## Background
A firm that rents spraying drones to rice and orchard growers needs a bare folding airframe, with landing gear and tank, for a 16 L four-rotor crop sprayer. It fits its own rotors, electronics, pump and battery. Renters land hard, drag the craft over stubble and let spray dry on it.

## Goals
- Carry 16 L (16 kg) of liquid and a 6 kg battery of up to 230 × 140 × 115 mm, at 38 kg take-off.
- Frame with tank: 6.5 kg at most.
- Take 216 N (22 kgf) of peak thrust per rotor, 93 N in hover.
- Keep 100 mm between the tips of 915 mm propellers.
- Fold without tools or loose arms to 750 × 750 mm with bare arm ends; stand no higher than 700 mm.
- Survive a level 3 g landing with a full tank, and a 200 N pull along one skid. Not tip on a 25° bank.
- Battery off without tools; tank off for rinsing with one key in five minutes.
- Works cost of US$250, tooling spread over three years.

## Constraints
- 3,000 frames a year.
- Rotor units are 104 mm across, clamp on a 40 mm round tube and put their axis 66 mm beyond its end.
- Supply: 44.4 V; 110 A in hover, 363 A for 10 s; QS10-type battery plug.
- Filler opening at least 75 mm. Suction port G1/4, at least 140 mm above ground.
- Pump or radar: six M4 threads at the rear, in pairs 70, 82 and 70 mm apart, rows 24 mm apart. Flow meter: four M4 threads, 40 × 26 mm.
- Sun, rain, pesticide, hosing down.
- The maker is a plastics and metal hardware shop. It has no unscrewing mould cores. Its moulds for hollow ware have two halves and hold metal inserts up to 8 mm across.

The designer's answer:

## What a rented sprayer has to survive
Three cases size the frame.

- **Full thrust:** 216 N at each rotor, up.
- **Hard landing:** 38 kg × 9.81 × 3 = 1,118 N, or 280 N per leg.
- **Dragging:** 200 N along a skid, or 100 N per leg.

Propellers of 915 mm with 100 mm between tips need neighbouring rotors at least 1,015 mm apart. I put each rotor 815 mm from the centre, which gives 815 × √2 = 1,153 mm.

## Where the arms fold, and where the tank goes

| Choice | Option | At the brief's limits | Verdict |
|---|---|---|---|
| Folding | Downward | Rotor unit hangs 536 − 470 − 52 = 14 mm off the ground | Loses: mud and stubble |
| | Unplugged arms | Four high-current connectors handled daily; arms get lost | Loses: loose parts are excluded |
| | Sideways, on a vertical pin | Each arm lies beside the body, its end on the next hinge | Chosen |
| Tank | Dropped through the body | 344 mm wide, against a 284 mm body | Loses: cuts the floor that ties the arms |
| | Slung between the legs | Body stays whole, tank leaves forward | Chosen |

The pins sit 345 mm out and 32 mm beside the arm's axis. Folded through 144°, the bare frame is about 635 mm square.

## Locking 100 N m by hand
At the pin the rotor's moment is 216 × 0.470 = 102 N m. An over-centre latch could hold it, but 0.1 mm of wear across a 48 mm flange would let the rotor move 0.1 × 470/48 = 1 mm. A screwed sleeve closes two half shells into one barrel instead. Its 4° taper can draw up 2 mm further, which takes up 2 × 2/28 = 0.14 mm of radial wear. The thread is a coarse 49 × 5, so about four turns free it.

The pin only guides folding. Three nested disc springs squeeze the knuckle with 3 × 660 N. At a friction of 0.3, two faces of 4.6 mm mean radius give 1,980 × 0.0046 × 2 × 0.3 = 5.5 N m. It then takes about 13.5 N at the tube's end to swing a folded arm.

## Two tubes in each arm
The outer tube is carbon fibre, 40 × 1.5 mm and 96 g; the same tube in aluminium would weigh about 167 g. At its root it sees at most 216 × 406/1,683 = 52 MPa. The hinge's nylon spigot inside it sees 87.7 N m/3,270 mm³ = 27 MPa.

The inner tube is extruded aluminium, which is cheaper than carbon and can be tapped. Four internal rails take the screws. With an M4 hole through it, a rail keeps 2.5 × 4.6 = 11.5 mm², as much as the plain wall it replaces. At the body's mouth the stress is 216 × 640/1,879 = 74 MPa.

## Bringing four arms into one body
Carbon plates with tube clamps would need a separate enclosure and much hand assembly. One ribbed moulding is socket, spray shield and wiring well together, and suits the cost aim at 3,000 a year. Each tube sits 92 mm deep. Its inner end presses with 216 × 640/92 = 1.5 kN and the mouth with 1.7 kN. The well's walls therefore run straight from socket to socket as struts, and the floor is the tie.

## Legs that also carry the tank
Legs and skids share one stock tube, 20 × 1.5 mm. A 20° lean turns leg sockets 220 mm apart into a 578 mm track. The worst leg section is at the 6 mm tank-screw hole: 280 N × 111 mm on the net section gives about 140 MPa, against a yield of about 275 MPa. A rung and a tank bracket join each pair of legs into a ladder against dragging.

Moulded tanks vary in size, so the bracket's screw holes are slots 1.5 mm longer than wide. Clamp rings hold the brackets on the legs.

## A tank that drains and comes off
The sump floor lies 19 mm below the main floor, so the tank drains to its outlet. Two welded injection mouldings would have a long seam in pesticide and two large tools. Rotomoulding gives one seamless piece from a cheap mould. That mould has two halves and cannot release threads, so separately moulded threaded collars are welded on. The tank hangs on four moulded-in M4 inserts, 8 mm across.

## What each piece is made of

| Pieces | Material | Process | What it asks of the shape |
|---|---|---|---|
| Body, hinge halves, sleeve, clip, leg fittings, plug holder and strap, strap bars, catch | PA6-GF30 | Injection moulding | Draft, ribs, slides; sleeve thread turned |
| Canopy | ASA | Injection moulding | Thin wall, draft |
| Caps; collars | PP; HDPE | Injection moulding | Cap threads turned; collar threads split lengthwise |
| Tank | HDPE | Rotomoulding | 3 mm wall, large radii |
| Inner tube | Aluminium 6061-T6 | Cut from extrusion, tapped | Constant section |
| Legs, skids | Aluminium 6061-T6 | Sawn, drilled | Straight tube |
| Battery plate | Aluminium 5052-H32 | Laser-cut | Flat |
| Controller deck | Phenolic laminate | Routed | Flat |
| Pivot bush, nut | Brass C360 | Turned | Round |
| Power board | FR4 | Etched | Flat |
| Feet | EPDM | Compression moulding | Stretch over the skid |
| Gaskets | Foam, FKM | Die-cut | Flat rings |

Bought parts include the carbon tubes, pins, springs, filters, vent valve, battery socket and fasteners.

## Carrying 363 A, and the hose
The battery socket is rated 180 A steady and 400 A for 10 s. Its 13.3 mm² leads lose 110² × 0.0013 = 16 W/m in hover and warm by about 37 K in 10 s at the peak. They rise through strain reliefs to M6 posts on the board. Rotor leads run inside the arms through grommets. The rotor feeds have no fuses, since a blown one would drop the aircraft; pulling the plug cuts everything. The suction hose screws into the outlet cap.

## Order of assembly and service
1. Build and lock each arm; build each leg ladder.
2. Fit board and controller deck in the body.
3. Push in the arms, with four M4 screws each.
4. Bolt on the ladders.
5. Bring the tank in from the front, lift it and fit four screws.
6. Clamp on the plug holder, then close the canopy.

A damaged outer arm comes away once its sleeve, leads and pivot pin are off.

## Check against the brief

| Target | Verdict |
|---|---|
| 16 L | To be tested; estimated 18.1 L inside |
| Battery room | To be tested: 154 mm between strap slots, but lifted over the catch, a 115 mm pack leaves only 5 mm for straps under the tail |
| 6.5 kg | **Missed**: estimated 7.1 kg. The tank's 3 mm wall, the body and the leg tubes must lose 0.6 kg between them, and as much again as the hinge switches and tank catch named below will weigh; how thin each can go has to be worked out against thrust and landing |
| Peak thrust | To be tested. Away from its holes the aluminium arm tube sees 74 MPa, against a yield of about 275 MPa; estimates are 30 MPa in the hinge shells and 60 MPa in the body. Fatigue at the tapped holes and in damp nylon has to be worked out first |
| Tip gap | Met: 1,153 − 915 = 238 mm |
| Folded size, height | Met: about 635 mm square, of 750 allowed; 619 mm high, of 700 |
| Folding without tools or loose arms | Arms stay pinned; to be tested by hand is whether the self-locking taper comes free after full thrust and with spray dried on it |
| 3 g landing | To be tested; tubes reach half of yield, fittings and inserts need drops |
| 200 N drag | To be tested; about 52 MPa in the rung |
| 25° bank | To be tested; about 33° with the mass centre estimated 380 mm up |
| Battery without tools | Met: catch and plug work by hand, and with its straps undone a 115 mm pack lifts off the plate and passes under the tail with 496 − 374 − 115 = 7 mm to spare |
| Tank in five minutes | To be timed: four screws, one key, and the hoses and leads of whatever is fitted to the tank |
| Electrical supply | To be tested; socket and posts are rated 400 A for 10 s, but the board's warming is not measured |
| Filler, port, rotor clamp | Met: 86 mm at the strainer's mouth, for 75; G1/4 port 164 mm above ground, for 140; 40 mm tube |
| Pump, radar and flow meter threads | Not shown: six rear and four front M4 threads are drawn at the right spacings, but moulded tanks vary in size; how far off the threads can lie has to be measured, and the buyer has to say what its fittings' holes allow |
| Weather and washing | To be tested |
| US$250 | Not costed; served by rotomoulding, aluminium inner arms and legs, and the one-piece body. Parts, assembly and tooling spread over 9,000 frames have to be priced before release |

Three more weak spots remain. With rotor units fitted the arms stop about 15° sooner, and the folded frame grows to about 800 mm. Threadlocker on the tank screws would need renewing after each removal, and a renter who forgot it could drop a full tank. Each of these screws therefore has a nylon patch near its tip, which grips by itself each time it is tightened. The patch wears, and a vibration test on screws worn by a season's removals has yet to show how long it holds. Four new screws therefore go in after every fifth removal, or sooner if that test shows the need; a renter who skips that could still drop the tank. That hazard stays open until a hand-freed catch, which doesn't rely on the screws, is designed to hold a full tank. Nothing warns a renter of an unlocked sleeve, so it belongs on the preflight list. A list can be skipped and the arm would fold in flight, so each hinge also needs a switch that keeps the buyer's flight controller from starting the rotors until the sleeve is screwed home; this adds wiring and cost. That need is missed. It has to be worked out where a sealed switch can tell a tight sleeve from a loose one, though the tight one's place shifts by up to 2 mm as the taper beds in, how its leads reach the body, and which input the buyer's controller has for it. The model below has neither the switches, the tank catch nor the lighter parts yet, and it can't be released before all three are in, the worn patches have passed their test and the open rows above are settled.

design.py (build123d, millimetres) builds the pieces and their assembly, and ends with product, the parts list, where each made piece names the folder of its shop programs. Its other words: bodies: what moves as one, the first standing still; joins: how the copies of a body hold; joints: a tree, each at 0 in the pose drawn; after: joints that move first; holds_by: the pair that keeps a setting, or hand, or load; flexible: thin and springy; stops: copies that meet at the end of a range; followers: pushed along until they touch; cables: drawn only; order: each copy with the way it comes from, and how far; show: about six seconds of the product at work; set: formed after fitting; comes_out: pulls right out; limbs: a latch, tab or flap that bends as part of its piece; carries: the load of its use; yearly: how many are made in a year; spec: the ratings, loads, sizes and flows of such a product; lead: screwed in along its way; tools: tool points with their payload. Part 1 of 3:

FILE: design.py
"""Four-arm folding airframe for a 16 L crop sprayer. The filler end is the front, at +y."""
import math
from functools import cache

from build123d import *


# ---- Arms
ARM_ANGLES = (45, 135, 225, 315)
ARM_Z = 536  # arm axis above the ground
TUBE_D = 40  # seat for the usual 40 mm motor clamp
INNER_WALL, INNER_LENGTH = 1.7, 250
RAIL_R, RAIL_WIDTH = 15.4, 6.5  # four rails inside it take the screws' threads
OUTER_WALL, OUTER_LENGTH = 1.5, 340
SEAT_D = TUBE_D + 0.2  # the lands that a socket holds its tube by
LAND = 7  # their width
ROOT_SCREWS = (97, 134)  # from the centre, above and below each tube
ROOT_PAD = 25.4  # axis to their heads

# ---- Fold hinge; x runs along the arm from the pin
HINGE_R = 345  # centre to pin, along the arm
PIN_Y = -32  # pin beside the axis
ROTOR_X = 470  # the rotor's axis, on the buyer's unit beyond the tube's end
FOLD = 144.3  # a folded arm rests by its far end on the next hinge: the bare tube on the socket's bead, a rotor unit about 15 degrees sooner
SOCKET_R, SOCKET_FROM, SOCKET_FLOOR = 23, -70, -12
HINGE_SCREWS, HINGE_PAD = (-60, -30), 23.4
FLANGE_FROM, FLANGE_TO, FLANGE_Z = -12.2, -8, 24
LUG_BACK, FORK_RIBS = -17, (-5.5, 5.5)  # two ribs between the lugs back the flange
LUG_IN, LUG_OUT, LUG_R = 17, 25.5, 9
KNUCKLE_R, KNUCKLE_Z, KNUCKLE_CORE, KNUCKLE_BORE = 7.5, 16.7, 5.5, 6.2
PIN_D, PIN_THREAD, PIN_PITCH, PIN_LENGTH = 6, 5, 0.8, 50  # ISO 7379 shoulder screw
# The pin's disc springs push the upper bush along its knurl and squeeze the knuckle between the ends of bush and nut:
# 3 x 660 N at R4.6 on two faces, friction 0.3 to 0.35, hold 5.5 to 6.4 N m, which is 15 N at the tube's end
DISC, DISC_CONE, DISCS = (6.2, 12.5, 0.7), 0.07, 3  # DIN 2093 A 12.5, nested; their cones are 0.3 high when free
BUSH_D, BUSH_FLANGE_D, BUSH_FLANGE = 12, 14, 1
BUSH_FLOAT, BUSH_PRESS, BUSH_BORE = 0.5, 0.08, PIN_D + 0.05  # the upper flange stays clear of its lug
BUSH_LENGTH, NUT_LENGTH = LUG_OUT + BUSH_FLOAT - KNUCKLE_Z, LUG_OUT - KNUCKLE_Z
NUT_BOSS, NUT_GUIDE = (9, 4), 5  # the shoulder runs 4 deep in the nut's bored mouth and stops short of its floor
DISC_Z = KNUCKLE_Z + BUSH_LENGTH + BUSH_FLANGE
PIN_Z = DISC_Z + DISCS * DISC[2] + DISC_CONE - PIN_LENGTH
CLIP_Y, CLIP_X, CLIP_SCREW_Z, CLIP_WIDTH, CLIP_WALL, CLIP_SHELF = 27, -1, 17, 14, 4.4, 20.6
# The way for the motor leads, as (radius, x). Each half shell is thickest where it alone carries the arm: 30 MPa at peak thrust, 13 in hover
BASE_TROUGH, LEAF_TROUGH = [(16.8, -0.2), (16.8, 9), (17.2, 12), (17.3, 64)], [(20.3, -5), (18.2, 20), (15.9, 50), (15, 61), (13.2, 66)]
LOCK_MAJOR, LOCK_DEPTH, LOCK_LEAD, LOCK_PLAY = 24.5, 1.5, 5, 0.25  # trapezoidal thread 49 x 5
LOCK_FLANK, LOCK_CREST, LOCK_ROOT = 15, 1.8, 0.9  # its roots are rounded
LOCK_FROM, LOCK_LENGTH = 10, 18  # the sleeve can draw up 2 further as the taper beds in
CONE_FROM, CONE_TO, CONE_R0, CONE_R1 = 36, 64, 22.85, 20.85  # 4 degree locking taper
ROOT_LEAN = 0.018  # draft of the leaf's root face
SHELL_END, SCARF, SCARF_PLAY = 58.5, (9, 12), 0.6  # the fixed half shell ends in a scarf, along which the leaf closes into a ring
SPIGOT_LENGTH, SPIGOT_BORE, GLUE_LINE = 60, 15.3, 0.12  # abraded, primed and bonded inside the carbon tube
SPIGOT_COVE, TUBE_CHAMFER = 1.2, 1  # at its root, and in the tube's mouth
RIVET_X, RIVET_D, RIVET_HEAD, RIVET_SINK, RIVET_BULB = 94, 3.2, 6, 0.8, 4.6  # two flush rivets on the tube's neutral axis
RIVET_TOP, RIVET_GRIP = TUBE_D / 2 - 0.25, 5.8  # their heads lie under the sleeve's way
SLEEVE_R, SLEEVE_LENGTH, SLEEVE_GRIP, SLEEVE_NOSE_R, SLEEVE_FLUTES, FLUTE = 28.2, 64, 47, 23.9, 30, (2.2, 0.5)
SLEEVE_BORE = TUBE_D / 2 + 0.2
SEAL_CORD, SEAL_Z, SEAL_GROOVE_R, SEAL_GROOVE = 1.5, 60, 21.2, 2  # O-ring in the sleeve's nose
SLEEVE_TRAVEL = 55  # four turns of thread, then along the tube until the joint is bare
ROOT_R = HINGE_R + SOCKET_FLOOR - INNER_LENGTH  # where the inner tube stops in the body

# ---- Body and canopy
PLAN_RIGHT = [(60, -170), (142, -88), (129, -17), (142, 88), (60, 170)]
PLAN = PLAN_RIGHT + [(-x, y) for x, y in reversed(PLAN_RIGHT)]
TUCK = [9, 3, 3, 9, 9] * 2  # each side leans in by so much, from the arm axis to the keel
KEEL_Z, BELLY_Z, FLOOR, RIB_TOP, SEAM_Z, LIP_Z, TOWER_Z = 496, 506, 3, 560, 564, 568, 570
TAIL_Z, TAIL_FROM = 537, -136  # the canopy's skirt drops over the tail
BELLY_Y = 90
DRAFT = 0.6
LEAN = math.tan(math.radians(DRAFT))
COVE, SMALL_COVE = 1.2, 1  # inside corners of canopy and leg mounts, and of the thinner clamps: about half their walls
RIB_COVE = 0.8  # those of the body; larger ones would leave lumps where its ribs cross
SKIRT, SKIRT_PLAY, ROOF, LIP = 1.6, 0.6, 2.5, 4.3
RIB, WELL_R, RING_R, RADIAL = 2.7, 79.5, 113, 25
WELL_CORNER = 107  # the well's four walls are straight struts from socket to socket, and turn only on the arches' crowns
WELL_BACK = 82  # outer face of the two side walls, which are thicker where leads and grommet leave no room for a middle rib
COLLAR_R, COLLAR_END = 24.6, 175
CANOPY_SCREWS = [(sx * x, sy * y) for x, y in ((51, 153), (125.5, 76)) for sx in (1, -1) for sy in (1, -1)]
CANOPY_HOLE = 4.2  # wide, so that the canopy can grow and shrink on the body
GASKET, GASKET_GAP = 3, 2  # square foam strip, squeezed a third when the canopy's bosses meet the towers
LEDGE = GASKET + 0.1  # it sticks in the corner between the skirt and this ledge, and is wider than the rim that it meets
CANOPY_X = (0, 25, 50, 72, 86, 98, 108, 120, 150)
CANOPY_ROWS = {  # height of the roof at each CANOPY_X, for stations along y
    -176: (574, 574, 573, 573, 572, 571, 570, 569, 567),
    -150: (587, 587, 586, 586, 586, 586, 583, 578, 573),
    -120: (598, 597, 596, 597, 598, 598, 593, 586, 580),
    -85: (608, 607, 604, 607, 607, 601, 592, 587, 582),
    -45: (616, 614, 610, 614, 611, 600, 591, 588, 583),
    5: (619, 617, 612, 616, 611, 598, 589, 586, 581),
    50: (616, 614, 610, 613, 606, 593, 585, 582, 577),
    90: (609, 607, 604, 605, 597, 586, 580, 578, 574),
    130: (596, 595, 594, 591, 583, 578, 576, 575, 573),
    176: (574, 574, 574, 574, 574, 574, 573, 573, 572),
}
BOARD_R, BOARD_T, BOARD_Z, BOARD_POST = 68, 2, 517, 26
BOARD_HOLES = [(sx * BOARD_POST, sy * BOARD_POST) for sx in (1, -1) for sy in (1, -1)]
ARM_SOCKET_R = 58  # XT90 sockets on the board
POSTS, POST, POST_SPIGOT, POST_HOLE = [(0, -13), (0, 13)], (14, 8), (10, 2.5), 10.2  # M6 terminals in its middle
LUG_PALM, LUG_BARREL, LUG_REACH = (12, 2), (7.5, 5.5, 11), 24  # tube lugs 16 mm2 on the leads
STANDOFF, DECK_SIZE, DECK_T, DECK_SLOT = 20, 66, 1.5, (4, 24, 16)  # deck for the flight controller
LEAD_D, LEAD_X, LEAD_Y = 8, 98, (-14, 3)  # 6 AWG silicone leads, and where they enter the floor
ARM_GROMMET, BELLY_GROMMET = (25, 2, 19, 31), (20, 1.5, 15, 25)  # blind grommets: hole, panel, bore, flange
GROMMET_FLANGE, GROMMET_SKIN = 2, 0.8
BULKHEAD, SERVICE_X = 80.15, -96.4  # outer face of the web that closes each arm; the way out for the leads of pump and radar
DRAINS, DRAIN_D = [(70, 0), (0, 70), (-70, 0), (0, -70)], 4  # in the well's floor
DAMPER_D, DAMPER_H, DAMPER_PLATE, DAMPER_THREAD = 8, 10, 1, 5  # rubber buffer mounts under the deck
RELIEF_HOLE, RELIEF_FLATS, RELIEF_HEAD, RELIEF_TAIL = 14, 12.6, (17, 7.2), 10.8  # strain relief bushings round the leads
RELIEF_Z, RELIEF_PANEL = BELLY_Z + RELIEF_HEAD[1], 2.4  # their heads lie flush in a pocket of the belly

# ---- Landing gear; in a leg frame z runs up the legs from the skid, and x outward
TRACK, SPLAY, LEG_Y = 578, 20, 67
LEG_D, LEG_WALL, LEG_LENGTH, SKID_LENGTH = 20, 1.5, 504, 500
FOOT_R, FOOT_LENGTH, FOOT_END = 14, 62, 5
CLAMP_R, CLAMP_BORE, CLAMP_LENGTH = 12.6, LEG_D / 2 + 0.1, 26
TEE_LENGTH, TEE_HEIGHT, TEE_SCREW = 42, 32, 23
RUNG_S, RUNG_HEIGHT, RUNG_WIDTH, PINCH_Y, SLIT, SLIT_ROOT = 139, 16, 10, 52, 1.6, 30
RUNG_POCKETS = (-27.5, 0, 27.5)
BRACKET_S, BRACKET_REACH, SPARE_S = 326, 25, 364  # the spare hole takes the bracket of another tank
BRACKET_BOSS, BRACKET_PAD, BRACKET_FLOOR = 4.4, CLAMP_R + 0.4, -4.5
BRACKET_SLOT = 1.5  # the tank screws' slots are so much longer than wide, and take inserts whose spacing is 2 off
LEG_TOP = (BELLY_Z - FOOT_R) / math.cos(math.radians(SPLAY))
LEG_X = TRACK / 2 - LEG_TOP * math.sin(math.radians(SPLAY))  # leg axis at the belly
MOUNT_LENGTH, MOUNT_FLOOR, MOUNT_SCREW, MOUNT_EAR, MOUNT_FLANGE = 44, 9, 26, (-15.5, 39, 5.5), 4
MOUNT_HOLES = [(x, y) for x in (-15, 13) for y in (-17, 17)]
LEG_FROM = LEG_TOP - MOUNT_FLOOR - LEG_LENGTH
HOLDER_S, HOLDER_Y, HOLDER_Z, HOLDER_SPLIT = 447, 17, 29, 0.5
HOLDER_SCREWS = [(y, z) for y in (-13.4, 13.4) for z in (-24.5, 24.5)]
PLUG_X, PLUG_THICK, PLUG_WIDE, PLUG_FROM, PLUG_TO, PLUG_LEADS = 20.5, 14, 35, -19, 13, 4.1  # battery socket of the QS10 kind
HOLDER_TAIL, HOLDER_RIM = 30, (2.2, 12.5)

# ---- Tank
TANK_WALL, TANK_POOL = 3, 1  # the melt pools in the corners inside
TANK_EDGE, TANK_COVE = 6.5, 2  # radii of its edges and of its hollow corners
TANK_TOP, TANK_DECK, TANK_RIDGE, TANK_BOTTOM = 387, 360, 271, 209
TANK_SECTION = [(108, TANK_BOTTOM), (143, 240), (173, TANK_RIDGE), (139, TANK_TOP)]
TANK_BACK = [(0, -188, TANK_DECK), (0, -209, TANK_RIDGE)]
TANK_FACETS = [  # three corners of each flat, on the right side
    [TANK_BACK[0], TANK_BACK[1], (100, -209, TANK_RIDGE)],
    [(0, -209, TANK_RIDGE), (0, -193, 247), (100, -193, 247)],
    [(0, -193, 247), (0, -166, 225), (100, -166, 225)],
    [(0, -166, 225), (0, -20, TANK_BOTTOM), (100, -20, TANK_BOTTOM)],
    [(123, -188, TANK_DECK), (138, -196, 326), (148, -160, TANK_DECK)],
    [(138, -196, 326), (124, -209, TANK_RIDGE), (171, -152, TANK_RIDGE)],
    [(124, -209, TANK_RIDGE), (116, -186, 240), (171, -152, TANK_RIDGE)],
    [(0, 173, TANK_TOP), (0, 202, TANK_RIDGE), (100, 202, TANK_RIDGE)],
    [(0, 202, TANK_RIDGE), (0, 200, 246), (100, 200, 246)],
    [(0, 200, 246), (0, 155, TANK_BOTTOM), (100, 155, TANK_BOTTOM)],
    [(139, 143, TANK_TOP), (112, 173, TANK_TOP), (173, 146, TANK_RIDGE)],
]
SHOULDER = [(-142, TANK_DECK), (-117, TANK_TOP)]
BAY_X, BAY_FRONT, BAY_CORNER = 107, 144, 16
SEAT_X = 149  # the brackets' seats run out here
BACK_PAD, BACK_PAD_DEPTH = (40, 62), 4
BACK_INSERTS = [(sx * x, down) for x, down in ((35, 34), (41, 58), (35, 82)) for sx in (1, -1)]  # M4, for radar or pump
BACK_DIMPLES = [(sx * 23, down) for down in (30, 85) for sx in (1, -1)]
FRONT_INSERTS = [(sx * 20, z) for z in (229, 255) for sx in (1, -1)]  # on the sump, for the flow meter
BROW, BROW_TOP = (92, 150, 166), 390  # the ridge in front of the bay
TANK_POCKET = (5, 9.5)  # blind, for the heat-set inserts of bars, catch, pad and sump, whose knurls stand 0.3 proud of it
LEG_INSERT, INSERT_THREAD, INSERT_END = (8, 10.5), 8, 2  # outside and length; a mould of two halves takes none larger
NOSE_X, NOSE_FRONT, NOSE_R, NOSE_RIDGE, NOSE_TOP, NOSE_SLOPE = 67, 310.5, 74, 354, 383, 40
SUMP = [(144, 190), (222, 190), (235, 202), (237, 345), (170, 345), (128, 230)]  # its side view
NECK_Y, NECK_FOOT, NECK_FROM, NECK_TOP = 244, 57.5, 392, 430
NECK_R, NECK_HOLE = 52.5, 88  # the neck and the opening in its flat lip
OUTLET_Y, OUTLET_END = 185, 176
OUTLET_R, OUTLET_HOLE = 15, 20  # the same at the outlet
NECK_THREAD, OUTLET_THREAD = (114, 6, 2, 0.5), (38, 4, 1.5, 0.3)  # trapezoidal: diameter, pitch, depth, play a side
THREAD_TURNS, THREAD_RELIEF, RELIEF_STEP = 2, 1.5, 0.6  # on the collars; pitches of relief in the caps, which ends short of the crown
RUN_OUT = 0.05  # the chamfers at the ends of turned threads go so much deeper than their roots
COLLAR_PLAY, WELD_GROOVE = 0.1, 1.5  # the collars slip over the necks; a chamfer at the lip takes the welding rod
CAP_R, CAP_SKIRT, CAP_WALL, CAP_SCALLOPS, CAP_GAP = 61.5, 21, 2.5, 12, 2.9
CAP_CROWN = CAP_GAP + CAP_WALL + 3  # the boss in its middle, where the tether ends
VENT_Y, VENT_STEM, VENT_R = -21, 2, 7
DRAIN_R, DRAIN_SKIRT, DRAIN_SPIGOT, DRAIN_GAP = 23.3, 12, (18, 7), 2.6
DRAIN_TOP = DRAIN_GAP + CAP_WALL + DRAIN_SPIGOT[1]
PORT_D, PORT_PITCH, PORT_DRILL = 13.157, 1.337, 11.8  # G1/4, for the fitting of the buyer's 12 mm suction hose
MESH = 0.3  # sheet of the strainers
PLATE_X, PLATE_FRONT, PLATE_BACK, PLATE_TAB, PLATE_T = 105, 127, -134, -162, 2
STRAP_X, STRAP_Y = (79, 91), (-88, -8, 72)  # its pairs of strap slots
STRAP_WAY, DECK_RIBS = 4, (-48, 32)  # depth of the tank's channels under them, and two more that stiffen the deck
BAR_PITCH, BAR_WIDTH, BAR_HEIGHT, BAR_GAP, BAR_X, KEEPER_Y = 40, 10, 5.5, 2.5, 125, 135
BAR_SLOT = 1  # the bars' slots are so much longer than wide, and take inserts whose spacing is 1.2 off
PLATE_TONGUE = (BAR_PITCH - BAR_WIDTH - BAR_SLOT) / 2 - 0.4  # half its width, between the feet of the front bar
PLATE_BREAK = 0.3  # the chamfer on its outline and slots, which is cut but not drawn
CATCH_Y, CATCH_R, CATCH_HUB, CATCH_PIN, CATCH_REACH, CATCH_WIDTH = -153, 6, 8.5, 10, 27, 8
CATCH_CORD = 2  # O-ring under the screw's head, squeezed a quarter for friction
CATCH_UNDER, CATCH_WING, CATCH_PLAY = PLATE_T + 0.3, 11, 0.2  # its hub locates the plate in a keyhole; the tongue in front floats 3 mm
CATCH_LEAF, PIP_X, PIP_HOLE, PIP_DEPTH = 1.6, 24, 3, 0.5  # the lever is a spring whose pip clicks into the plate; about 12 N frees it

# ---- Standard parts
BUTTON = {3: (5.7, 1.65, 2), 4: (7.6, 2.2, 2.5), 6: (10.5, 3.3, 4)}  # ISO 7380: head, height, key
LOCKNUT = (5.5, 2.4, 4)  # ISO 10511 M3: flats, hexagon, height
INSERT = {3: (4, 5), 4: (5, 8)}  # outside, length
CLEAR = {3: 3.4, 4: 4.5}
SEALING_WASHER = (3.2, 7, 0.5)  # nylon, M3
PIVOT_SCREW, CATCH_SCREW = (PIN_D, PIN_THREAD, 9.5, 2.4, 10, 4.5), (5, 4, 8, 2, 9, 4)  # shoulder, thread, its length, its neck, head, height
TAPPING = (2.9, 6.5, 2.2)  # thread, length, pilot hole

BELOW = (0, 0, -1)
UP = (Align.CENTER, Align.CENTER, Align.MIN)
DOWN = (Align.CENTER, Align.CENTER, Align.MAX)
OUT, IN, FLIP = Rot(0, 90, 0), Rot(0, -90, 0), Rot(180, 0, 0)  # turn what points up to +x, to -x, downward


# ---- Shapes that many pieces use
def inset(points, by):
    """An anticlockwise polygon with its sides moved in, all by one distance or each by its own."""
    lines = []
    for (x0, y0), (x1, y1), d in zip(points, points[1:] + points[:1], by if isinstance(by, list) else [by] * len(points)):
        length = math.hypot(x1 - x0, y1 - y0)
        a, b = (y1 - y0) / length, (x0 - x1) / length
        lines.append((a, b, a * x0 + b * y0 - d))
    return [((c * e - b * f) / (a * e - b * d), (a * f - c * d) / (a * e - b * d)) for (a, b, c), (d, e, f) in zip(lines[-1:] + lines, lines)]


def oblong(x0, x1, y0, y1):
    return [(x0, y0), (x1, y0), (x1, y1), (x0, y1)]


def octagon(apothem):
    side = apothem * math.tan(math.pi / 8)
    return [(apothem, -side), (apothem, side), (side, apothem), (-side, apothem), (-apothem, side), (-apothem, -side), (-side, -apothem), (side, -apothem)]


def stack(*levels, on=Plane.XY):
    """A flat-sided loft through (height, polygon) pairs whose sides are parallel."""
    rings = [[on.from_local_coords((x, y, z)) for x, y in points] for z, points in levels]
    sides = [(a[k - 1], a[k], b[k], b[k - 1]) for a, b in zip(rings, rings[1:]) for k in range(len(a))]
    return Solid(Shell([Face(Wire.make_polygon(corners)) for corners in (rings[0], *sides, rings[-1])])).fix()


def drafted(points, *heights, parting=0, on=Plane.XY, angle=DRAFT):
    """A prism through the heights that has its full size at the parting and narrows away from it."""
    return stack(*[(z, inset(points, abs(z - parting) * math.tan(math.radians(angle)))) for z in heights], on=on)


def slab(x0, x1, y0, y1, z0, z1):
    return Solid.make_box(x1 - x0, y1 - y0, z1 - z0, Plane((x0, y0, z0)))


def rod(radius, start, end, end_radius=None):
    """A cylinder or cone between two points."""
    way = Vector(end) - Vector(start)
    if end_radius is None:
        return Solid.make_cylinder(radius, way.length, Plane(start, z_dir=way))
    return Solid.make_cone(radius, end_radius, way.length, Plane(start, z_dir=way))


def turned(*profile):
    """A solid of revolution about z, from (radius, z) corners."""
    return Solid.revolve(Face(Wire.make_polygon([(r, 0, z) for r, z in profile])), 360, Axis.Z)


def stretched(by, *profile):
    """A solid of revolution about z that is drawn out along x: a slot, or the boss round it."""
    section = Face(Wire.make_polygon([(by / 2, -r, z) for r, z in profile]))
    half = [Solid.revolve(section, 180, Axis((by / 2, 0, 0), (0, 0, 1))), Solid.extrude(section, (-by, 0, 0))]
    with BuildPart() as part:
        with PolarLocations(0, 2):
            add(half)
    return part.part


def two_flats(diameter, flats):
    with BuildSketch() as section:
        Circle(diameter / 2)
        Rectangle(2 * diameter, flats, mode=Mode.INTERSECT)
    return section.sketch


def sharp_edges(solid):
    """The sharp edges of a solid, each with a point beside it that lies inside the solid if the corner is hollow."""
    normals = {}
    for face in solid.faces():
        for edge in face.edges():
            normals.setdefault(edge, []).append(face.normal_at(edge @ 0.5))
    return {edge: edge @ 0.5 + (n[0] - n[-1]) * 0.02 for edge, n in normals.items() if n[0].get_angle(n[-1]) > 30}


def inside_corners(solid):
    return ShapeList(edge for edge, beside in sharp_edges(solid).items() if solid.is_inside(beside))


def coved(pockets, radius, mouth=(0, 0, 1)):
    """Pockets with all corners rounded, but for those of their mouths, which look the given way."""
    rims = [(pocket, pocket.faces().sort_by(Axis((0, 0, 0), mouth))[-1].edges()) for pocket in pockets.solids()]
    return [pocket.fillet(radius, [edge for edge in sharp_edges(pocket) if edge not in rim]) for pocket, rim in rims]


def tube_seat(floor, mouth):
    """Bore along x for an arm tube: drafted, but for four straight lands under the screws."""
    way, r = math.copysign(1, mouth - floor), SEAT_D / 2
    with BuildPart() as seat:
        add(rod(r + 0.15, (floor, 0, 0), (mouth, 0, 0), r + 0.15 + abs(mouth - floor) * math.tan(math.radians(0.5))))
        Box(999, LAND, 60, mode=Mode.SUBTRACT)
        Box(999, 60, LAND, mode=Mode.SUBTRACT)
        add(rod(r, (floor, 0, 0), (mouth, 0, 0)))
        add(rod(r - 0.5, (mouth - 2 * way, 0, 0), (mouth, 0, 0), r + 1.1))  # lead-in
    return seat.part


# ---- Body
def wall_line(z, depth=0):
    """The plan at height z above the arm axis, so far inside the outer face."""
    return z, inset(PLAN, (z - ARM_Z) * LEAN + depth)


def tuck_line(z, depth=0):
    """The same below the arm axis."""
    return z, inset(PLAN, [t * (ARM_Z - z) / (ARM_Z - KEEL_Z) + depth for t in TUCK])


def inner_line(z):
    """The inner face of the body's wall, which thins toward the floor."""
    below = max(ARM_Z - z, 0) / (ARM_Z - KEEL_Z)
    return z, inset(PLAN, [LIP + (LIP_Z - z) * LEAN + (t - min(TUCK)) * below for t in TUCK])


def above_seam():
    line = [(-250, TAIL_Z), (-169, TAIL_Z), (TAIL_FROM, SEAM_Z), (250, SEAM_Z), (250, 700), (-250, 700)]
    return stack((-200, line), (200, line), on=Plane.YZ)


def leg_screws():
    return [(sx * (LEG_X + x), sy * LEG_Y + y) for sx in (1, -1) for sy in (1, -1) for x, y in MOUNT_HOLES]


def arm_frames(x=0):
    """One frame for each arm: x outward from the given radius, z up."""
    return [Rot(0, 0, angle) * Pos(x, 0, ARM_Z) for angle in ARM_ANGLES]


@cache
def body_ribs():
    """The well's wall, two rings and the radial ribs, above and below the floor, before they are cut to their height."""
    heights = (KEEL_Z - 1, BELLY_Z + 1, LIP_Z)
    (x0, y0), (x1, y1) = CANOPY_SCREWS[0], CANOPY_SCREWS[4]
    outer_ring = [(x0, -y0), (x1, -y1), (x1 + 40, -y1), (x1 + 40, y1), (x1, y1), (x0, y0)]
    outer_ring += [(-x, y) for x, y in reversed(outer_ring)]
    well = inset(octagon(WELL_R), [0, WELL_R - WELL_CORNER] * 4)
    with BuildPart() as ribs:
        for line, thick in ((outer_ring, RIB), (octagon(RING_R), RIB), (well, RIB + 0.6)):
            add(drafted(inset(line, -thick / 2), *heights, parting=heights[1]))
            add(drafted(inset(line, thick / 2), *heights, parting=heights[1], angle=-DRAFT), mode=Mode.SUBTRACT)
        for turn, offsets in ((0, (-RADIAL, RADIAL)), (90, (-RADIAL, 0, RADIAL))):
            for at in offsets:
                rib = drafted(oblong(WELL_R, 180, at - RIB / 2, at + RIB / 2), *heights, parting=heights[1])
                add([Rot(0, 0, turn) * rib, Rot(0, 0, turn + 180) * rib])
        with PolarLocations(0, 2):
            add(drafted(oblong(WELL_R, WELL_BACK, -RADIAL, RADIAL), *heights, parting=heights[1]))
    return ribs.part


def arm_socket():
    """In an arm's frame: the arch that holds the tube, on drafted flanks. Its drafted end carries the grommet."""
    r, keel = SOCKET_R + 0.4, KEEL_Z - ARM_Z - 1
    y, z = r * math.cos(math.radians(DRAFT)), r * math.sin(math.radians(DRAFT))
    foot = y + (z - keel) * LEAN
    with BuildPart() as socket:
        with BuildSketch(Plane.YZ):
            with BuildLine():
                Polyline((-y, z), (-foot, keel), (foot, keel), (y, z))
                ThreePointArc((y, z), (0, r), (-y, z))
            make_face()
        extrude(amount=COLLAR_END)
        split(bisect_by=Plane((BULKHEAD - ARM_GROMMET[1], 0, 0), z_dir=(1, 0, -LEAN)))
    return socket.part


@cache
def under_socket():
    """In an arm's frame: the pocket and slots that core the body out below the socket."""
    keel = KEEL_Z - ARM_Z - 1
    with BuildPart() as pocket:
        for x0, x1 in ((WELL_R + 1.6, RING_R - 1.2), (RING_R + 1.2, 155.5)):
            add(drafted(oblong(x0, x1, -21, 21), keel, 0, parting=keel))
        add(rod(SOCKET_R + 0.4, (0, 0, 0), (200, 0, 0)), mode=Mode.SUBTRACT)
    with BuildPart() as slots:
        for k in range(-2, 3):
            add(drafted(oblong(147, 170, 8 * k - 2.2, 8 * k + 2.2), keel, 0, parting=keel))
        add(rod(COLLAR_R + 0.8, (0, 0, 0), (200, 0, 0)), mode=Mode.SUBTRACT)
    return slots.part + coved(pocket.part, RIB_COVE, BELOW)


def arm_bore():
    """The tube's seat, and the hole for the grommet in the web behind it."""
    return tube_seat(ROOT_R, COLLAR_END).fuse(rod(15.7, (BULKHEAD, 0, 0), (ROOT_R, 0, 0), 16), rod(ARM_GROMMET[0] / 2, (WELL_R - 3, 0, 0), (BULKHEAD, 0, 0)))


def weep_slots():
    """In an arm's frame: what runs in along the tube drops out in front of the grommet."""
    return [drafted(oblong(ROOT_R - 1, ROOT_R + 2.2, *sorted((sy * 4, sy * 10))), -26, -11, parting=-26) for sy in (1, -1)]


def lead_pocket(wall, top):
    """The hollow in the belly where the battery leads enter, grown by a wall."""
    return drafted(inset(oblong(LEAD_X - 10, RING_R - RIB / 2, RIB / 2 - RADIAL, LEAD_Y[1] + 9), -wall), BELLY_Z, top, parting=BELLY_Z, angle=1)


def service_hole():
    """The belly grommet's hole, in a recess that thins the floor to its groove."""
    hole, panel, _, flange = BELLY_GROMMET
    return Pos(SERVICE_X, 0, BELLY_Z) * turned((0, 0), (flange / 2 + 1.2, 0), (flange / 2 + 1, FLOOR - panel), (hole / 2, FLOOR - panel), (hole / 2, FLOOR), (0, FLOOR))


def tower_core(x, y):
    return rod(3.3, (x, y, KEEL_Z - 1), (x, y, TOWER_Z - 8), 2.4)


def tail_relief():
    """The grooves and the two corner facets of the tail, 1.2 deep; the nose has the same."""
    with BuildPart() as relief:
        for k in range(-3, 4):
            add(slab(9.5 * k - 1.5, 9.5 * k + 1.5, -180, -150, KEEL_Z - 1, 523))
        for sx in (1, -1):
            line = [(sx * x, z) for x, z in ((35, KEEL_Z - 1), (84, KEEL_Z - 1), (82, 530), (56, 530), (38, 515))]
            add(stack((130, line), (180, line), on=Plane.XZ))
        add(stack(tuck_line(KEEL_Z - 2, 1.2), tuck_line(ARM_Z, 1.2)), mode=Mode.SUBTRACT)
    return relief.part


def towers():
    """They carry the canopy's screws."""
    tower = turned((0, KEEL_Z - 1), (5.4, KEEL_Z - 1), (5.6, BELLY_Z + 1), (4.6, TOWER_Z), (0, TOWER_Z))
    return [Pos(x, y) * Rot(0, 0, 0 if (x > 0) == (abs(x) > abs(y)) else 180) * tower for x, y in CANOPY_SCREWS]


def leg_boss(x, y):
    return rod(4.9, (x, y, BELLY_Z), (x, y, BELLY_Z + 11.5), 4.6)


def body_cells():
    """The hollows between the ribs, with rounded corners: those above the floor, and the grid under nose and tail."""
    walls = [*body_ribs().solids(), *[at * arm_socket() for at in arm_frames()], *towers()]
    bosses = [rod(4.4, (x, y, BELLY_Z), (x, y, LIP_Z), 2.2) for x, y in BOARD_HOLES]  # for the board
    with BuildPart() as cells:
        add(stack(inner_line(BELLY_Z + FLOOR), inner_line(ARM_Z), inner_line(LIP_Z)).clean())
        add([*walls, *bosses, lead_pocket(RIB, RELIEF_Z + RELIEF_PANEL)], mode=Mode.SUBTRACT)
    keel = stack(tuck_line(KEEL_Z - 1, 2.2), (BELLY_Z, inset(tuck_line(KEEL_Z - 1, 2.2)[1], 0.15)))
    tie = [(CANOPY_SCREWS[0][0] + x, CANOPY_SCREWS[0][1] + y) for x, y in ((-8, -5), (2, -9), (15, 4), (15, 12), (-8, 12))]  # a rib round a tower's foot joins it to its corner
    ties = [[(sx * x, sy * y) for x, y in tie][::sx * sy] for sx in (1, -1) for sy in (1, -1)]
    with BuildPart() as grid:
        for y0, y1 in ((BELLY_Y + FLOOR, 200), (-200, -BELLY_Y - FLOOR)):
            add(keel & drafted(oblong(-200, 200, y0, y1), KEEL_Z - 1, BELLY_Z, parting=KEEL_Z - 1))
        add(walls + [drafted(line, KEEL_Z - 1, BELLY_Z, parting=BELLY_Z) for line in ties], mode=Mode.SUBTRACT)
        add([keel & drafted(inset(line, 2.2), KEEL_Z - 1, BELLY_Z, parting=KEEL_Z - 1) for line in ties])
    return coved(cells.part, RIB_COVE) + coved(grid.part, RIB_COVE, BELOW)


@cache
def make_body():
    floor = BELLY_Z + FLOOR
    bosses = [leg_boss(x, y) for x, y in leg_screws()]
    with BuildPart() as foot:  # the cove round those that stand on the floor
        add([leg_boss(0, 0), rod(5.8, (0, 0, BELLY_Z + 1), (0, 0, floor))])
        fillet(inside_corners(foot.part).sort_by(Axis.Z)[-1], RIB_COVE)
    feet = [Pos(x, y) * foot.part if abs(y) < LEG_Y else leg_boss(x, y) for x, y in leg_screws()]
    pads = [at * rod(5, (x, 0, sz * 20), (x, 0, sz * ROOT_PAD), 4.6) for at in arm_frames() for x in ROOT_SCREWS for sz in (1, -1)]
    bores = [arm_bore(), *weep_slots(), *[rod(CLEAR[4] / 2, (x, 0, -ROOT_PAD), (x, 0, ROOT_PAD)) for x in ROOT_SCREWS]]
    holes = [at * bore for at in arm_frames() for bore in bores]
    holes += [rod(INSERT[4][0] / 2, (x, y, BELLY_Z), (x, y, BELLY_Z + 9)) for x, y in leg_screws()]
    holes += [rod(INSERT[3][0] / 2, (x, y, floor), (x, y, BOARD_Z)) for x, y in BOARD_HOLES]
    holes += [tower_core(x, y) + rod(INSERT[3][0] / 2, (x, y, TOWER_Z - 9), (x, y, TOWER_Z)) for x, y in CANOPY_SCREWS]
    holes += [service_hole(), *[rod(DRAIN_D / 2, (x, y, BELLY_Z), (x, y, floor)) for x, y in DRAINS]]
    with BuildPart() as lead_way:
        add(coved(lead_pocket(0, RELIEF_Z), RIB_COVE, BELOW))
        with BuildSketch(Plane.XY.offset(RELIEF_Z)):
            with Locations(*[(LEAD_X, y) for y in LEAD_Y]):
                add(two_flats(RELIEF_HOLE, RELIEF_FLATS))
        extrude(amount=RELIEF_PANEL)
    with BuildPart() as body:
        add(stack(tuck_line(KEEL_Z), wall_line(ARM_Z), wall_line(LIP_Z)))
        add(above_seam() - stack(wall_line(ARM_Z, SKIRT + SKIRT_PLAY), wall_line(TOWER_Z, SKIRT + SKIRT_PLAY)), mode=Mode.SUBTRACT)  # rebate for the canopy
        fillet(inside_corners(body.part), SKIRT_PLAY)
        with Locations(*arm_frames()):
            add(rod(COLLAR_R, (RING_R, 0, 0), (COLLAR_END, 0, 0)))
        fillet(inside_corners(body.part), RIB_COVE)
        add(coved(drafted(oblong(-200, 200, -BELLY_Y - 0.3, BELLY_Y + 0.3), KEEL_Z - 1, BELLY_Z, parting=KEEL_Z - 1), RIB_COVE, BELOW), mode=Mode.SUBTRACT)
        add([tail_relief(), Rot(0, 0, 180) * tail_relief()], mode=Mode.SUBTRACT)
        add([(at * under_socket()).cut(*bosses) for at in arm_frames()], mode=Mode.SUBTRACT)
        add(body_cells(), mode=Mode.SUBTRACT)
        add([stack(inner_line(RIB_TOP), inner_line(TOWER_Z)), *[rod(5, (x, y, BOARD_Z), (x, y, RIB_TOP)) for x, y in BOARD_HOLES]], mode=Mode.SUBTRACT)  # ribs and board bosses to their heights
        add(feet + pads + [tower & slab(-200, 200, -200, 200, RIB_TOP, TOWER_Z) for tower in towers()])
        add([*holes, lead_way.part], mode=Mode.SUBTRACT)
    return body.part


def under_roof(depth):
    """All that lies below the canopy's roof, so far under its outer face."""
    sections = []
    for y, heights in CANOPY_ROWS.items():
        right = list(zip(CANOPY_X, heights))
        crown = [Vector(x, y, z - depth) for x, z in [(-x, z) for x, z in right[:0:-1]] + right]
        corners = [crown[-1], Vector(CANOPY_X[-1], y, KEEL_Z), Vector(-CANOPY_X[-1], y, KEEL_Z), crown[0]]
        sections.append(Wire([Edge.make_spline(crown, parameters=[p.X for p in crown]), *[Edge.make_line(a, b) for a, b in zip(corners, corners[1:])]]))
    return Solid.make_loft(sections)


@cache
def make_canopy():
    ledge = LIP_Z + GASKET_GAP
    with BuildPart() as room:
        add(stack(wall_line(ARM_Z, SKIRT + LEDGE), wall_line(630, SKIRT + LEDGE)))
        add(under_roof(ROOF + 0.1), mode=Mode.INTERSECT)
        add([rod(5.65, (x, y, TOWER_Z), (x, y, 610), 6.65) for x, y in CANOPY_SCREWS], mode=Mode.SUBTRACT)
        fillet([edge for edge in sharp_edges(room.part) if edge.bounding_box().max.Z > ledge + 1], COVE)
        add(coved(stack(wall_line(ARM_Z, SKIRT), wall_line(ledge, SKIRT)), SKIRT / 2, BELOW))
    with BuildPart() as canopy:
        add(stack(wall_line(ARM_Z), wall_line(630)))
        add(under_roof(0), mode=Mode.INTERSECT)
        fillet(canopy.edges().filter_by(lambda e: e.bounding_box().max.Z > ledge), 2)
        add(above_seam(), mode=Mode.INTERSECT)
        add(room.part, mode=Mode.SUBTRACT)
        with Locations(*[(x, y, TOWER_Z) for x, y in CANOPY_SCREWS]):
            add(turned((0, 0), (CANOPY_HOLE / 2, 0), (CANOPY_HOLE / 2, ROOF), (4, ROOF), (4.45, 40), (0, 40)), mode=Mode.SUBTRACT)
    return canopy.part


def make_canopy_gasket():
    edge = SKIRT + LEDGE - GASKET
    with BuildPart() as gasket:
        with BuildSketch():
            Polygon(*wall_line(LIP_Z, edge)[1], align=None)
            Polygon(*wall_line(LIP_Z, edge + GASKET)[1], align=None, mode=Mode.SUBTRACT)
        extrude(amount=GASKET)
    return gasket.part


def make_power_board():
    with BuildPart() as board:
        with BuildSketch():
            Polygon(*octagon(BOARD_R), align=None)
            with Locations(*BOARD_HOLES):
                Circle(1.6, mode=Mode.SUBTRACT)
            with Locations(*POSTS):
                Circle(POST_HOLE / 2, mode=Mode.SUBTRACT)
        extrude(amount=BOARD_T)
    return board.part


def make_controller_deck():
    width, length, apart = DECK_SLOT
    with BuildPart() as deck:
        with BuildSketch():
            RectangleRounded(DECK_SIZE, DECK_SIZE, DECK_SIZE / 2 - BOARD_POST)
            with Locations(*BOARD_HOLES):
                Circle(CLEAR[3] / 2, mode=Mode.SUBTRACT)
            with Locations((0, BOARD_POST), (0, -BOARD_POST)):  # for the controller's strap
                SlotOverall(length, width, mode=Mode.SUBTRACT)
            Circle(apart / 2, mode=Mode.SUBTRACT)
        extrude(amount=DECK_T)
    return deck.part


# ---- Arms
def inner_section():
    with BuildSketch() as bore:
        Circle(TUBE_D / 2 - INNER_WALL)
        with PolarLocations(TUBE_D / 2, 4):
            Rectangle(TUBE_D - 2 * RAIL_R, RAIL_WIDTH, mode=Mode.SUBTRACT)
        fillet(bore.vertices(), 0.9)
    with BuildSketch() as section:
        Circle(TUBE_D / 2)
        add(bore.sketch, mode=Mode.SUBTRACT)
    return section.sketch


def make_inner_tube():
    with BuildPart() as tube:
        with BuildSketch(Plane.YZ):
            add(inner_section())
        extrude(amount=INNER_LENGTH)
        add([rod(2, (x - ROOT_R, 0, -30), (x - ROOT_R, 0, 30)) for x in ROOT_SCREWS], mode=Mode.SUBTRACT)  # M4
        for x in HINGE_SCREWS:  # M3
            at = HINGE_R + x - ROOT_R
            add([rod(1.5, (at, 0, -30), (at, 0, 30)), rod(1.5, (at, -30, 0), (at, 30, 0))], mode=Mode.SUBTRACT)
    return tube.part


RIVETS = [Pos(RIVET_X, 0, 0) * Rot(turn, 0, 0) * Pos(0, 0, RIVET_TOP) for turn in (90, -90)]  # in the hinge's frame


def rivet_holes():
    r = RIVET_D / 2 + 0.05
    return [at * turned((0, -9), (r, -9), (r, -RIVET_SINK), (RIVET_HEAD / 2 + 0.05, 0), (RIVET_HEAD / 2 + 0.05, 1), (0, 1)) for at in RIVETS]


def make_outer_tube():
    with BuildPart() as tube:
        with BuildSketch(Plane.YZ):
            Circle(TUBE_D / 2)
            Circle(TUBE_D / 2 - OUTER_WALL, mode=Mode.SUBTRACT)
        extrude(amount=OUTER_LENGTH)
        chamfer(tube.faces().sort_by(Axis.X)[0].inner_wires()[0].edges(), TUBE_CHAMFER)
        add([Pos(-CONE_TO, 0, 0) * hole for hole in rivet_holes()], mode=Mode.SUBTRACT)
    return tube.part


def helix_turns(r0, width0, r1, width1, lead, start, turns, rounded=0):
    """Single right-hand turns of a trapezoid about z, whose middle crosses +x at z = start; its corners at r0 may be rounded."""
    section = Face(Wire.make_polygon([(r0, 0, -width0 / 2), (r1, 0, -width1 / 2), (r1, 0, width1 / 2), (r0, 0, width0 / 2)]))
    if rounded:
        section = section.fillet_2d(rounded, [v for v in section.vertices() if abs(v.X - r0) < 1e-6])
    turn = Solid.sweep(section, Wire([Edge.make_helix(lead, lead, (r0 + r1) / 2)]), is_frenet=True)
    return [Pos(0, 0, start + k * lead) * turn for k in range(turns)]


ON_ARM = Location(Plane((LOCK_FROM, 0, 0), x_dir=(0, 1, 1), z_dir=(1, 0, 0)))  # the sleeve's frame in the hinge's
FLANK = 2 * math.tan(math.radians(LOCK_FLANK))


@cache
def lock_barrel():
    """The threaded, tapered barrel that the two hinge halves make up between them."""
    root, gap = LOCK_MAJOR - LOCK_DEPTH, LOCK_LEAD - LOCK_CREST
    with BuildPart() as barrel:
        add(turned((0, 0), (CONE_R0, 0), (LOCK_MAJOR, 1.5), (LOCK_MAJOR, LOCK_LENGTH - 1.5), (CONE_R0, LOCK_LENGTH),
                   (CONE_R0, CONE_FROM - LOCK_FROM), (CONE_R1, CONE_TO - LOCK_FROM), (0, CONE_TO - LOCK_FROM)))
        for groove in helix_turns(root, gap - FLANK * LOCK_DEPTH, LOCK_MAJOR + 0.5, gap + FLANK * 0.5, LOCK_LEAD, -LOCK_LEAD / 2, 5, LOCK_ROOT):
            add(groove, mode=Mode.SUBTRACT)
        add(turned((0, -LOCK_FROM), (SOCKET_R, -LOCK_FROM), (SOCKET_R, -2.7), (CONE_R0, -2), (CONE_R0, 0), (0, 0)))
    return ON_ARM * barrel.part


def base_bore():
    return tube_seat(SOCKET_FLOOR, SOCKET_FROM) + rod(TUBE_D / 2 - INNER_WALL, (SOCKET_FLOOR, 0, 0), (-0.2, 0, 0), BASE_TROUGH[0][0] + 0.15)


def trough(line):
    """The hollow of a half shell."""
    return OUT * turned((0, line[0][1]), *line, (0, line[-1][1]))


def scarf(play):
    """The wedge by which the leaf's half shell grows into its full ring."""
    long, high = SCARF
    corners = [(SHELL_END - long - play, 0), (SHELL_END + 2, 0), (SHELL_END + 2, (long + play + 2) * high / long)]
    return stack((-30, corners), (30, corners))


@cache
def make_hinge_base():
    pin = (0, PIN_Y)
    with BuildPart() as lug:
        with BuildSketch(Plane.XY.offset(LUG_IN)):
            with Locations(pin):
                Circle(LUG_R)
            Polygon((LUG_BACK, PIN_Y - 6), (-1, PIN_Y - LUG_R + 0.1), (LUG_R - 2, PIN_Y + 5), (-1, -17), (-1, -13), (LUG_BACK, -13), align=None)
        extrude(amount=LUG_OUT - LUG_IN, taper=1)
        for pocket in ([(-14.8, -36), (-8.4, -37), (-8.4, -28.5), (-14.8, -24)], [(-14.8, -21.5), (-6.6, -26.4), (-1.5, -23.4), (-3.2, -15.3), (-14.8, -15.3)]):
            add(drafted(pocket, LUG_IN + 2.6, LUG_OUT, parting=LUG_OUT, angle=2), mode=Mode.SUBTRACT)
    with BuildPart() as base:
        add(lock_barrel() & slab(-1, SHELL_END, 0, 30, -30, 30))
        add(scarf(SCARF_PLAY), mode=Mode.SUBTRACT)
        add(rod(SOCKET_R, (SOCKET_FROM, 0, 0), (0, 0, 0)))
        add(stack(*[(z, [(-0.2, 0), (-0.7, -30), (5, -30), (5, 0)]) for z in (-30, 30)]), mode=Mode.SUBTRACT)
        add(drafted(oblong(FLANGE_FROM, FLANGE_TO, PIN_Y - 3, 0), -LUG_IN - 1, 0, LUG_IN + 1))
        add([drafted(oblong(LUG_BACK, FLANGE_FROM + 1, z - 1.3, z + 1.3), 20, 2.5 - PIN_Y, parting=20, on=Plane.XZ) for z in FORK_RIBS])
        add(stack(*[(z, inset(oblong(FLANGE_FROM, FLANGE_TO, -12, CLIP_Y), [0] + [abs(z) * LEAN] * 3)) for z in (-FLANGE_Z, 0, FLANGE_Z)]))
        add([lug.part, mirror(lug.part, Plane.XY, mode=Mode.PRIVATE)])
        for way in (1, -1):
            add(stack((way * CLIP_SHELF, oblong(-9, 7.8, 8, CLIP_Y)), (way * FLANGE_Z, oblong(-9, 5.4, 8.2, CLIP_Y))))
            add(rod(4.4, (CLIP_X, 8, way * CLIP_SCREW_Z), (CLIP_X, CLIP_Y, way * CLIP_SCREW_Z), 4.1))
            add(drafted(oblong(-7.4, 4.2, 9.4, 15), way * (CLIP_SHELF + 0.5), way * FLANGE_Z, parting=way * FLANGE_Z, angle=2), mode=Mode.SUBTRACT)
            add(rod(6.4, (sum(HINGE_SCREWS) / 2, 0, way * 20), (sum(HINGE_SCREWS) / 2, 0, way * 24.4), 6))  # round boss between the screws
        with Locations(*[Pos(x, 0, 0) * Rot(turn, 0, 0) for x in HINGE_SCREWS for turn in (0, 90, 180, 270)]):
            add(rod(4.4, (0, 0, 20), (0, 0, HINGE_PAD), 4))
            add(rod(CLEAR[3] / 2, (0, 0, 0), (0, 0, 30)), mode=Mode.SUBTRACT)
        add(OUT * turned((0, SOCKET_FROM), (SOCKET_R + 0.8, SOCKET_FROM), (SOCKET_R + 0.8, SOCKET_FROM + 2.5), (SOCKET_R - 0.2, SOCKET_FROM + 3.5), (0, SOCKET_FROM + 3.5)))  # bead round the mouth
        add([base_bore(), trough(BASE_TROUGH)], mode=Mode.SUBTRACT)
        add(rod(BUSH_D / 2, (*pin, -LUG_OUT), (*pin, LUG_OUT)), mode=Mode.SUBTRACT)
        add([rod(INSERT[3][0] / 2, (CLIP_X, CLIP_Y - 15, z), (CLIP_X, CLIP_Y, z)) for z in (CLIP_SCREW_Z, -CLIP_SCREW_Z)], mode=Mode.SUBTRACT)
    return base.part


def spigot_bore():
    return trough([LEAF_TROUGH[-1], (SPIGOT_BORE, CONE_TO + SPIGOT_LENGTH)])


@cache
def make_hinge_leaf():
    spigot = TUBE_D / 2 - OUTER_WALL - GLUE_LINE
    tip, root = CONE_TO + SPIGOT_LENGTH, ((-15 - PIN_Y) * ROOT_LEAN, -15)
    with BuildPart() as knuckle:
        with BuildSketch():
            with Locations((0, PIN_Y)):
                Circle(KNUCKLE_R)
            Polygon((0, PIN_Y), (KNUCKLE_R, PIN_Y), (KNUCKLE_R + 0.25, -15), root, align=None)
        extrude(amount=KNUCKLE_Z, both=True)
        with Locations(*[(0, 0, z) for z in (-9.4, 0, 9.4)]):  # grooves between four ribs
            add(stack((15, oblong(-9, 9, -2.7, 2.7)), (41, oblong(-9, 9, -3.1, 3.1)), on=Plane.XZ), mode=Mode.SUBTRACT)
            add(stack((22, oblong(-9, 0, -3.2, 3.2)), (-PIN_Y, oblong(-9, 0, -3, 3)), on=Plane.XZ), mode=Mode.SUBTRACT)
        with BuildSketch():
            with Locations((0, PIN_Y)):
                Circle(KNUCKLE_CORE)
            Polygon((0, PIN_Y), (KNUCKLE_CORE, PIN_Y), (KNUCKLE_CORE + 0.2, -15), root, align=None)
        extrude(amount=KNUCKLE_Z, both=True)
    open_side = stack(*[(z, [(-5, 0), (SHELL_END + 0.8, 0), (SHELL_END + 1.3, 30), (-5, 30)]) for z in (-30, 30)])
    with BuildPart() as leaf:
        add(lock_barrel())
        add(stack(*[(z, [(-LOCK_FROM - 1, PIN_Y), (0, PIN_Y), (-2 * PIN_Y * ROOT_LEAN, -PIN_Y), (-LOCK_FROM - 1, -PIN_Y)]) for z in (-30, 30)]), mode=Mode.SUBTRACT)
        add(knuckle.part)
        add(open_side - scarf(0), mode=Mode.SUBTRACT)
        add(OUT * turned((TUBE_D / 2 + 0.1, CONE_TO), (CONE_R1 + 1, CONE_TO - 0.6), (CONE_R1 + 1, CONE_TO + 1), (TUBE_D / 2 + 0.1, CONE_TO + 1)), mode=Mode.SUBTRACT)
        add(OUT * turned((0, CONE_TO - 1), (spigot, CONE_TO - 1), (spigot, tip - 1.5), (spigot - 0.7, tip), (0, tip)))
        fillet(leaf.edges().filter_by(GeomType.CIRCLE).filter_by(lambda e: abs(e.radius - spigot) < 1e-3 and abs(e.arc_center.X - CONE_TO) < 1e-3), SPIGOT_COVE)
        add([trough(LEAF_TROUGH) + spigot_bore(), *rivet_holes(), rod(KNUCKLE_BORE / 2, (0, PIN_Y, -20), (0, PIN_Y, 20))], mode=Mode.SUBTRACT)
    return leaf.part

@cache
def sleeve_moulding():
    """The lock sleeve as it leaves the mould."""
    cone0, cone1, (wide, deep) = CONE_FROM - LOCK_FROM, CONE_TO - LOCK_FROM, FLUTE
    grip = [(SLEEVE_R - 0.3, cone0), (SLEEVE_R - 2, SLEEVE_GRIP)]  # thickest round the thread
    flute = turned((SLEEVE_R - deep, 3), *[(r - deep, z) for r, z in grip], (SLEEVE_NOSE_R + 1.3, SLEEVE_LENGTH - 8), (SLEEVE_R + 1, SLEEVE_LENGTH - 8), (SLEEVE_R + 1, 3))
    with BuildPart() as sleeve:
        add(turned((CONE_R0 + 0.28, 0), (SLEEVE_R, 0), *grip, (SLEEVE_NOSE_R + 0.6, SLEEVE_LENGTH - 7), (SLEEVE_NOSE_R, SLEEVE_LENGTH - 6.5),
                   (SLEEVE_NOSE_R - 0.1, SLEEVE_LENGTH - 0.8), (SLEEVE_NOSE_R - 0.9, SLEEVE_LENGTH), (SLEEVE_BORE, SLEEVE_LENGTH),
                   (SLEEVE_BORE + 0.1, cone1 + 4.2), (CONE_R1 - 0.25, cone1 + 3.5), (CONE_R0, cone0)))
        with PolarLocations(0, SLEEVE_FLUTES):
            add(flute & drafted(oblong(-40, -10, -wide / 2, wide / 2), 0, SLEEVE_LENGTH, angle=-DRAFT), mode=Mode.SUBTRACT)
    return sleeve.part


SLEEVE_MINOR, SLEEVE_MAJOR = LOCK_MAJOR - LOCK_DEPTH + LOCK_PLAY, LOCK_MAJOR + LOCK_PLAY
SLEEVE_GROOVE = LOCK_CREST + 0.3  # the width at the bottom of its thread
SLEEVE_THREAD = LOCK_LENGTH + 0.5  # from its mouth to the relief


def run_out(minor, major, end):
    """The 45 degree chamfer that ends an inside thread at its relief, so that the last turn leaves no feather."""
    return [(major + RUN_OUT, end), (minor, end - (major + RUN_OUT - minor))]


@cache
def make_lock_sleeve():
    relief = CONE_FROM - LOCK_FROM
    with BuildPart() as thread:
        add(turned((SLEEVE_MINOR, 0), (SLEEVE_R - 1.5, 0), (SLEEVE_R - 1.5, SLEEVE_THREAD), *run_out(SLEEVE_MINOR, SLEEVE_MAJOR, SLEEVE_THREAD)))
        for groove in helix_turns(SLEEVE_MINOR - 0.5, SLEEVE_GROOVE + FLANK * (LOCK_DEPTH + 0.5), SLEEVE_MAJOR, SLEEVE_GROOVE, LOCK_LEAD, -LOCK_LEAD, 6):
            add(groove, mode=Mode.SUBTRACT)
    with BuildPart() as sleeve:
        add(sleeve_moulding())
        add(turned((0, 0), (SLEEVE_MAJOR + 0.1, 0), (SLEEVE_MAJOR + 0.1, relief), (0, relief)), mode=Mode.SUBTRACT)
        add(thread.part)
        add(rod(SLEEVE_MINOR + 1.8, (0, 0, 0), (0, 0, 2), SLEEVE_MINOR - 0.2), mode=Mode.SUBTRACT)  # lead-in
        with Locations((0, 0, SEAL_Z)):
            Cylinder(SEAL_GROOVE_R, SEAL_GROOVE, mode=Mode.SUBTRACT)
    return sleeve.part


def bush(bore, length):
    # The seat has a straight knurl, which is drawn smooth
    r = (BUSH_D + BUSH_PRESS) / 2
    with BuildPart() as part:
        add(turned((bore / 2, -length), (r - 0.3, -length), (r, 0.6 - length), (r, 0), (BUSH_FLANGE_D / 2, 0), (BUSH_FLANGE_D / 2, BUSH_FLANGE), (bore / 2, BUSH_FLANGE)))
    return part.part


def make_pivot_bush():
    return bush(BUSH_BORE, BUSH_LENGTH)


def make_pivot_nut():  # bored for the pin's shoulder and tapped beyond it
    with BuildPart() as nut:
        add([bush(PIN_THREAD, NUT_LENGTH), Pos(0, 0, BUSH_FLANGE) * flat_ring(PIN_THREAD, *NUT_BOSS)])
        add(rod(BUSH_BORE / 2, (0, 0, -NUT_LENGTH), (0, 0, NUT_GUIDE - NUT_LENGTH)), mode=Mode.SUBTRACT)
    return nut.part


def make_stowage_clip():  # an open hook for the strap round the buyer's folded blades; the folded arm itself is held by its own hinge
    with BuildPart() as clip:
        with BuildSketch(Plane.YZ):
            with BuildLine():
                Polyline((CLIP_WALL, -20.4), (CLIP_WALL, 21), (7, 23), (7, 25.5), (3, 25.5), (0, 23), (0, -23))
                ThreePointArc((0, -23), (22, -30), (36, -27.6))
                Line((36, -27.6), (35.4, -25.2))
                ThreePointArc((35.4, -25.2), (22, -26.3), (CLIP_WALL, -20.4))
            make_face()
        extrude(amount=CLIP_WIDTH / 2, both=True, taper=DRAFT)
        add([rod(CLEAR[3] / 2, (0, -1, z), (0, CLIP_WALL, z)) for z in (CLIP_SCREW_Z, -CLIP_SCREW_Z)], mode=Mode.SUBTRACT)
    return clip.part


# ---- Landing gear
def leg_frames():
    return [Rot(0, 0, turn) * Pos(TRACK / 2, 0, FOOT_R) * Rot(0, -SPLAY, 0) for turn in (0, 180)]


def on_legs(s, x=0, y=LEG_Y):
    """Four frames, at s up each leg."""
    return [frame * Pos(x, sy * y, s) for frame in leg_frames() for sy in (1, -1)]


LEG_HOLES = [(TEE_SCREW, CLEAR[3]), (BRACKET_S, CLEAR[4] + BRACKET_SLOT), (SPARE_S, CLEAR[4]), (LEG_TOP - MOUNT_SCREW, CLEAR[3])]  # the tank screw's is as large as the bracket's slot is long


def make_leg_tube():
    with BuildPart() as tube:
        Cylinder(LEG_D / 2, LEG_LENGTH, align=UP)
        Cylinder(LEG_D / 2 - LEG_WALL, LEG_LENGTH, align=UP, mode=Mode.SUBTRACT)
        add([rod(size / 2, (-20, 0, s - LEG_FROM), (20, 0, s - LEG_FROM)) for s, size in LEG_HOLES], mode=Mode.SUBTRACT)
    return tube.part


def make_skid_tube():
    with BuildPart() as tube:
        with BuildSketch(Plane.XZ):
            Circle(LEG_D / 2)
            Circle(LEG_D / 2 - LEG_WALL, mode=Mode.SUBTRACT)
        extrude(amount=SKID_LENGTH / 2, both=True)
        add([rod(CLEAR[3] / 2, (-20, y, 0), (20, y, 0)) for y in (LEG_Y, -LEG_Y)], mode=Mode.SUBTRACT)
    return tube.part


def leg_bore(length):
    """A bore for the 20 mm tube along z, with a lead-in at its far end."""
    return turned((0, 0), (CLAMP_BORE, 0), (CLAMP_BORE, length - 0.6), (CLAMP_BORE + 0.6, length), (0, length))


def tee_bores():
    """Both ways along the skid, and down the leg, which stands on a shoulder at each side."""
    between = rod(LEG_D / 2 - LEG_WALL, (0, 0, 0), (0, 0, LEG_FROM)) + (rod(CLAMP_BORE, (0, 0, 0), (0, 0, LEG_FROM)) & slab(-4.5, 4.5, -20, 20, 0, 20))
    return [Rot(turn, 0, 0) * leg_bore(TEE_LENGTH / 2) for turn in (-90, 90)] + [Pos(0, 0, LEG_FROM) * leg_bore(TEE_HEIGHT - LEG_FROM) + between]


def make_skid_tee():
    with BuildPart() as tee:
        Cylinder(CLAMP_R - 0.2, TEE_LENGTH, rotation=(90, 0, 0))
        Cylinder(CLAMP_R - 0.3, TEE_HEIGHT, align=UP)
        add(stack(*[(x, [(-y, 9), (y, 9), (y - 8.5, 20), (8.5 - y, 20)]) for x, y in ((-1.4, 18.9), (0, 19), (1.4, 18.9))], on=Plane.YZ))  # gussets
        for z in (0, TEE_SCREW):
            add([rod(4.2, (sx * 9, 0, z), (sx * CLAMP_R, 0, z), 3.8) for sx in (1, -1)])
            add(rod(CLEAR[3] / 2, (-20, 0, z), (20, 0, z)), mode=Mode.SUBTRACT)
        add(tee_bores(), mode=Mode.SUBTRACT)
    return tee.part


def foot_bore():
    return rod(LEG_D / 2 - 0.4, (0, 0, FOOT_END - FOOT_LENGTH), (0, 0, 0))  # stretched over the skid


def make_foot():
    r = FOOT_R
    with BuildPart() as foot:
        add(turned((0, FOOT_END - FOOT_LENGTH), (r - 2, FOOT_END - FOOT_LENGTH), (r, -26), (r - 1.8, -25), (r - 1.8, -22), (r, -21), (r, -12),
                   (r - 1.8, -11), (r - 1.8, -8), (r, -7), (r, FOOT_END), (0, FOOT_END)))
        fillet(foot.edges().filter_by(GeomType.CIRCLE).sort_by(Axis.Z)[-1], 3.5)
        add(foot_bore(), mode=Mode.SUBTRACT)
    return foot.part


def clamp_ring(bore):
    """A ring round a leg, drafted both ways from its middle; or its bore."""
    half = CLAMP_LENGTH / 2
    if bore:
        return turned((0, -half), (CLAMP_BORE + 0.6, -half), (CLAMP_BORE + 0.12, 0.5 - half), (CLAMP_BORE, 0), (CLAMP_BORE + 0.12, half - 0.5), (CLAMP_BORE + 0.6, half), (0, half))
    return turned((0, -half), (CLAMP_R - 0.14, -half), (CLAMP_R, 0), (CLAMP_R - 0.14, half), (0, half))


def pinch(part):
    """Bores both rings of a rung, slits them and pierces them for the pinch screws."""
    with BuildPart() as end:
        add(Pos(0, LEG_Y, 0) * clamp_ring(True))
        add(drafted(oblong(-SLIT / 2, SLIT / 2, SLIT_ROOT, LEG_Y), -14, 0, 14, angle=-DRAFT))
        add(rod(CLEAR[3] / 2, (-9, PINCH_Y, 0), (9, PINCH_Y, 0)))
    with BuildPart() as rung:
        add(part)
        with PolarLocations(0, 2):
            add(end.part, mode=Mode.SUBTRACT)
    return rung.part


def rung_pocket(floor, mouth):
    side = RUNG_WIDTH / 2 - 2.2
    return coved(drafted(oblong(-side, side, -12.7, 12.7), floor, mouth, parting=mouth, angle=1), SMALL_COVE, (0, 0, mouth))
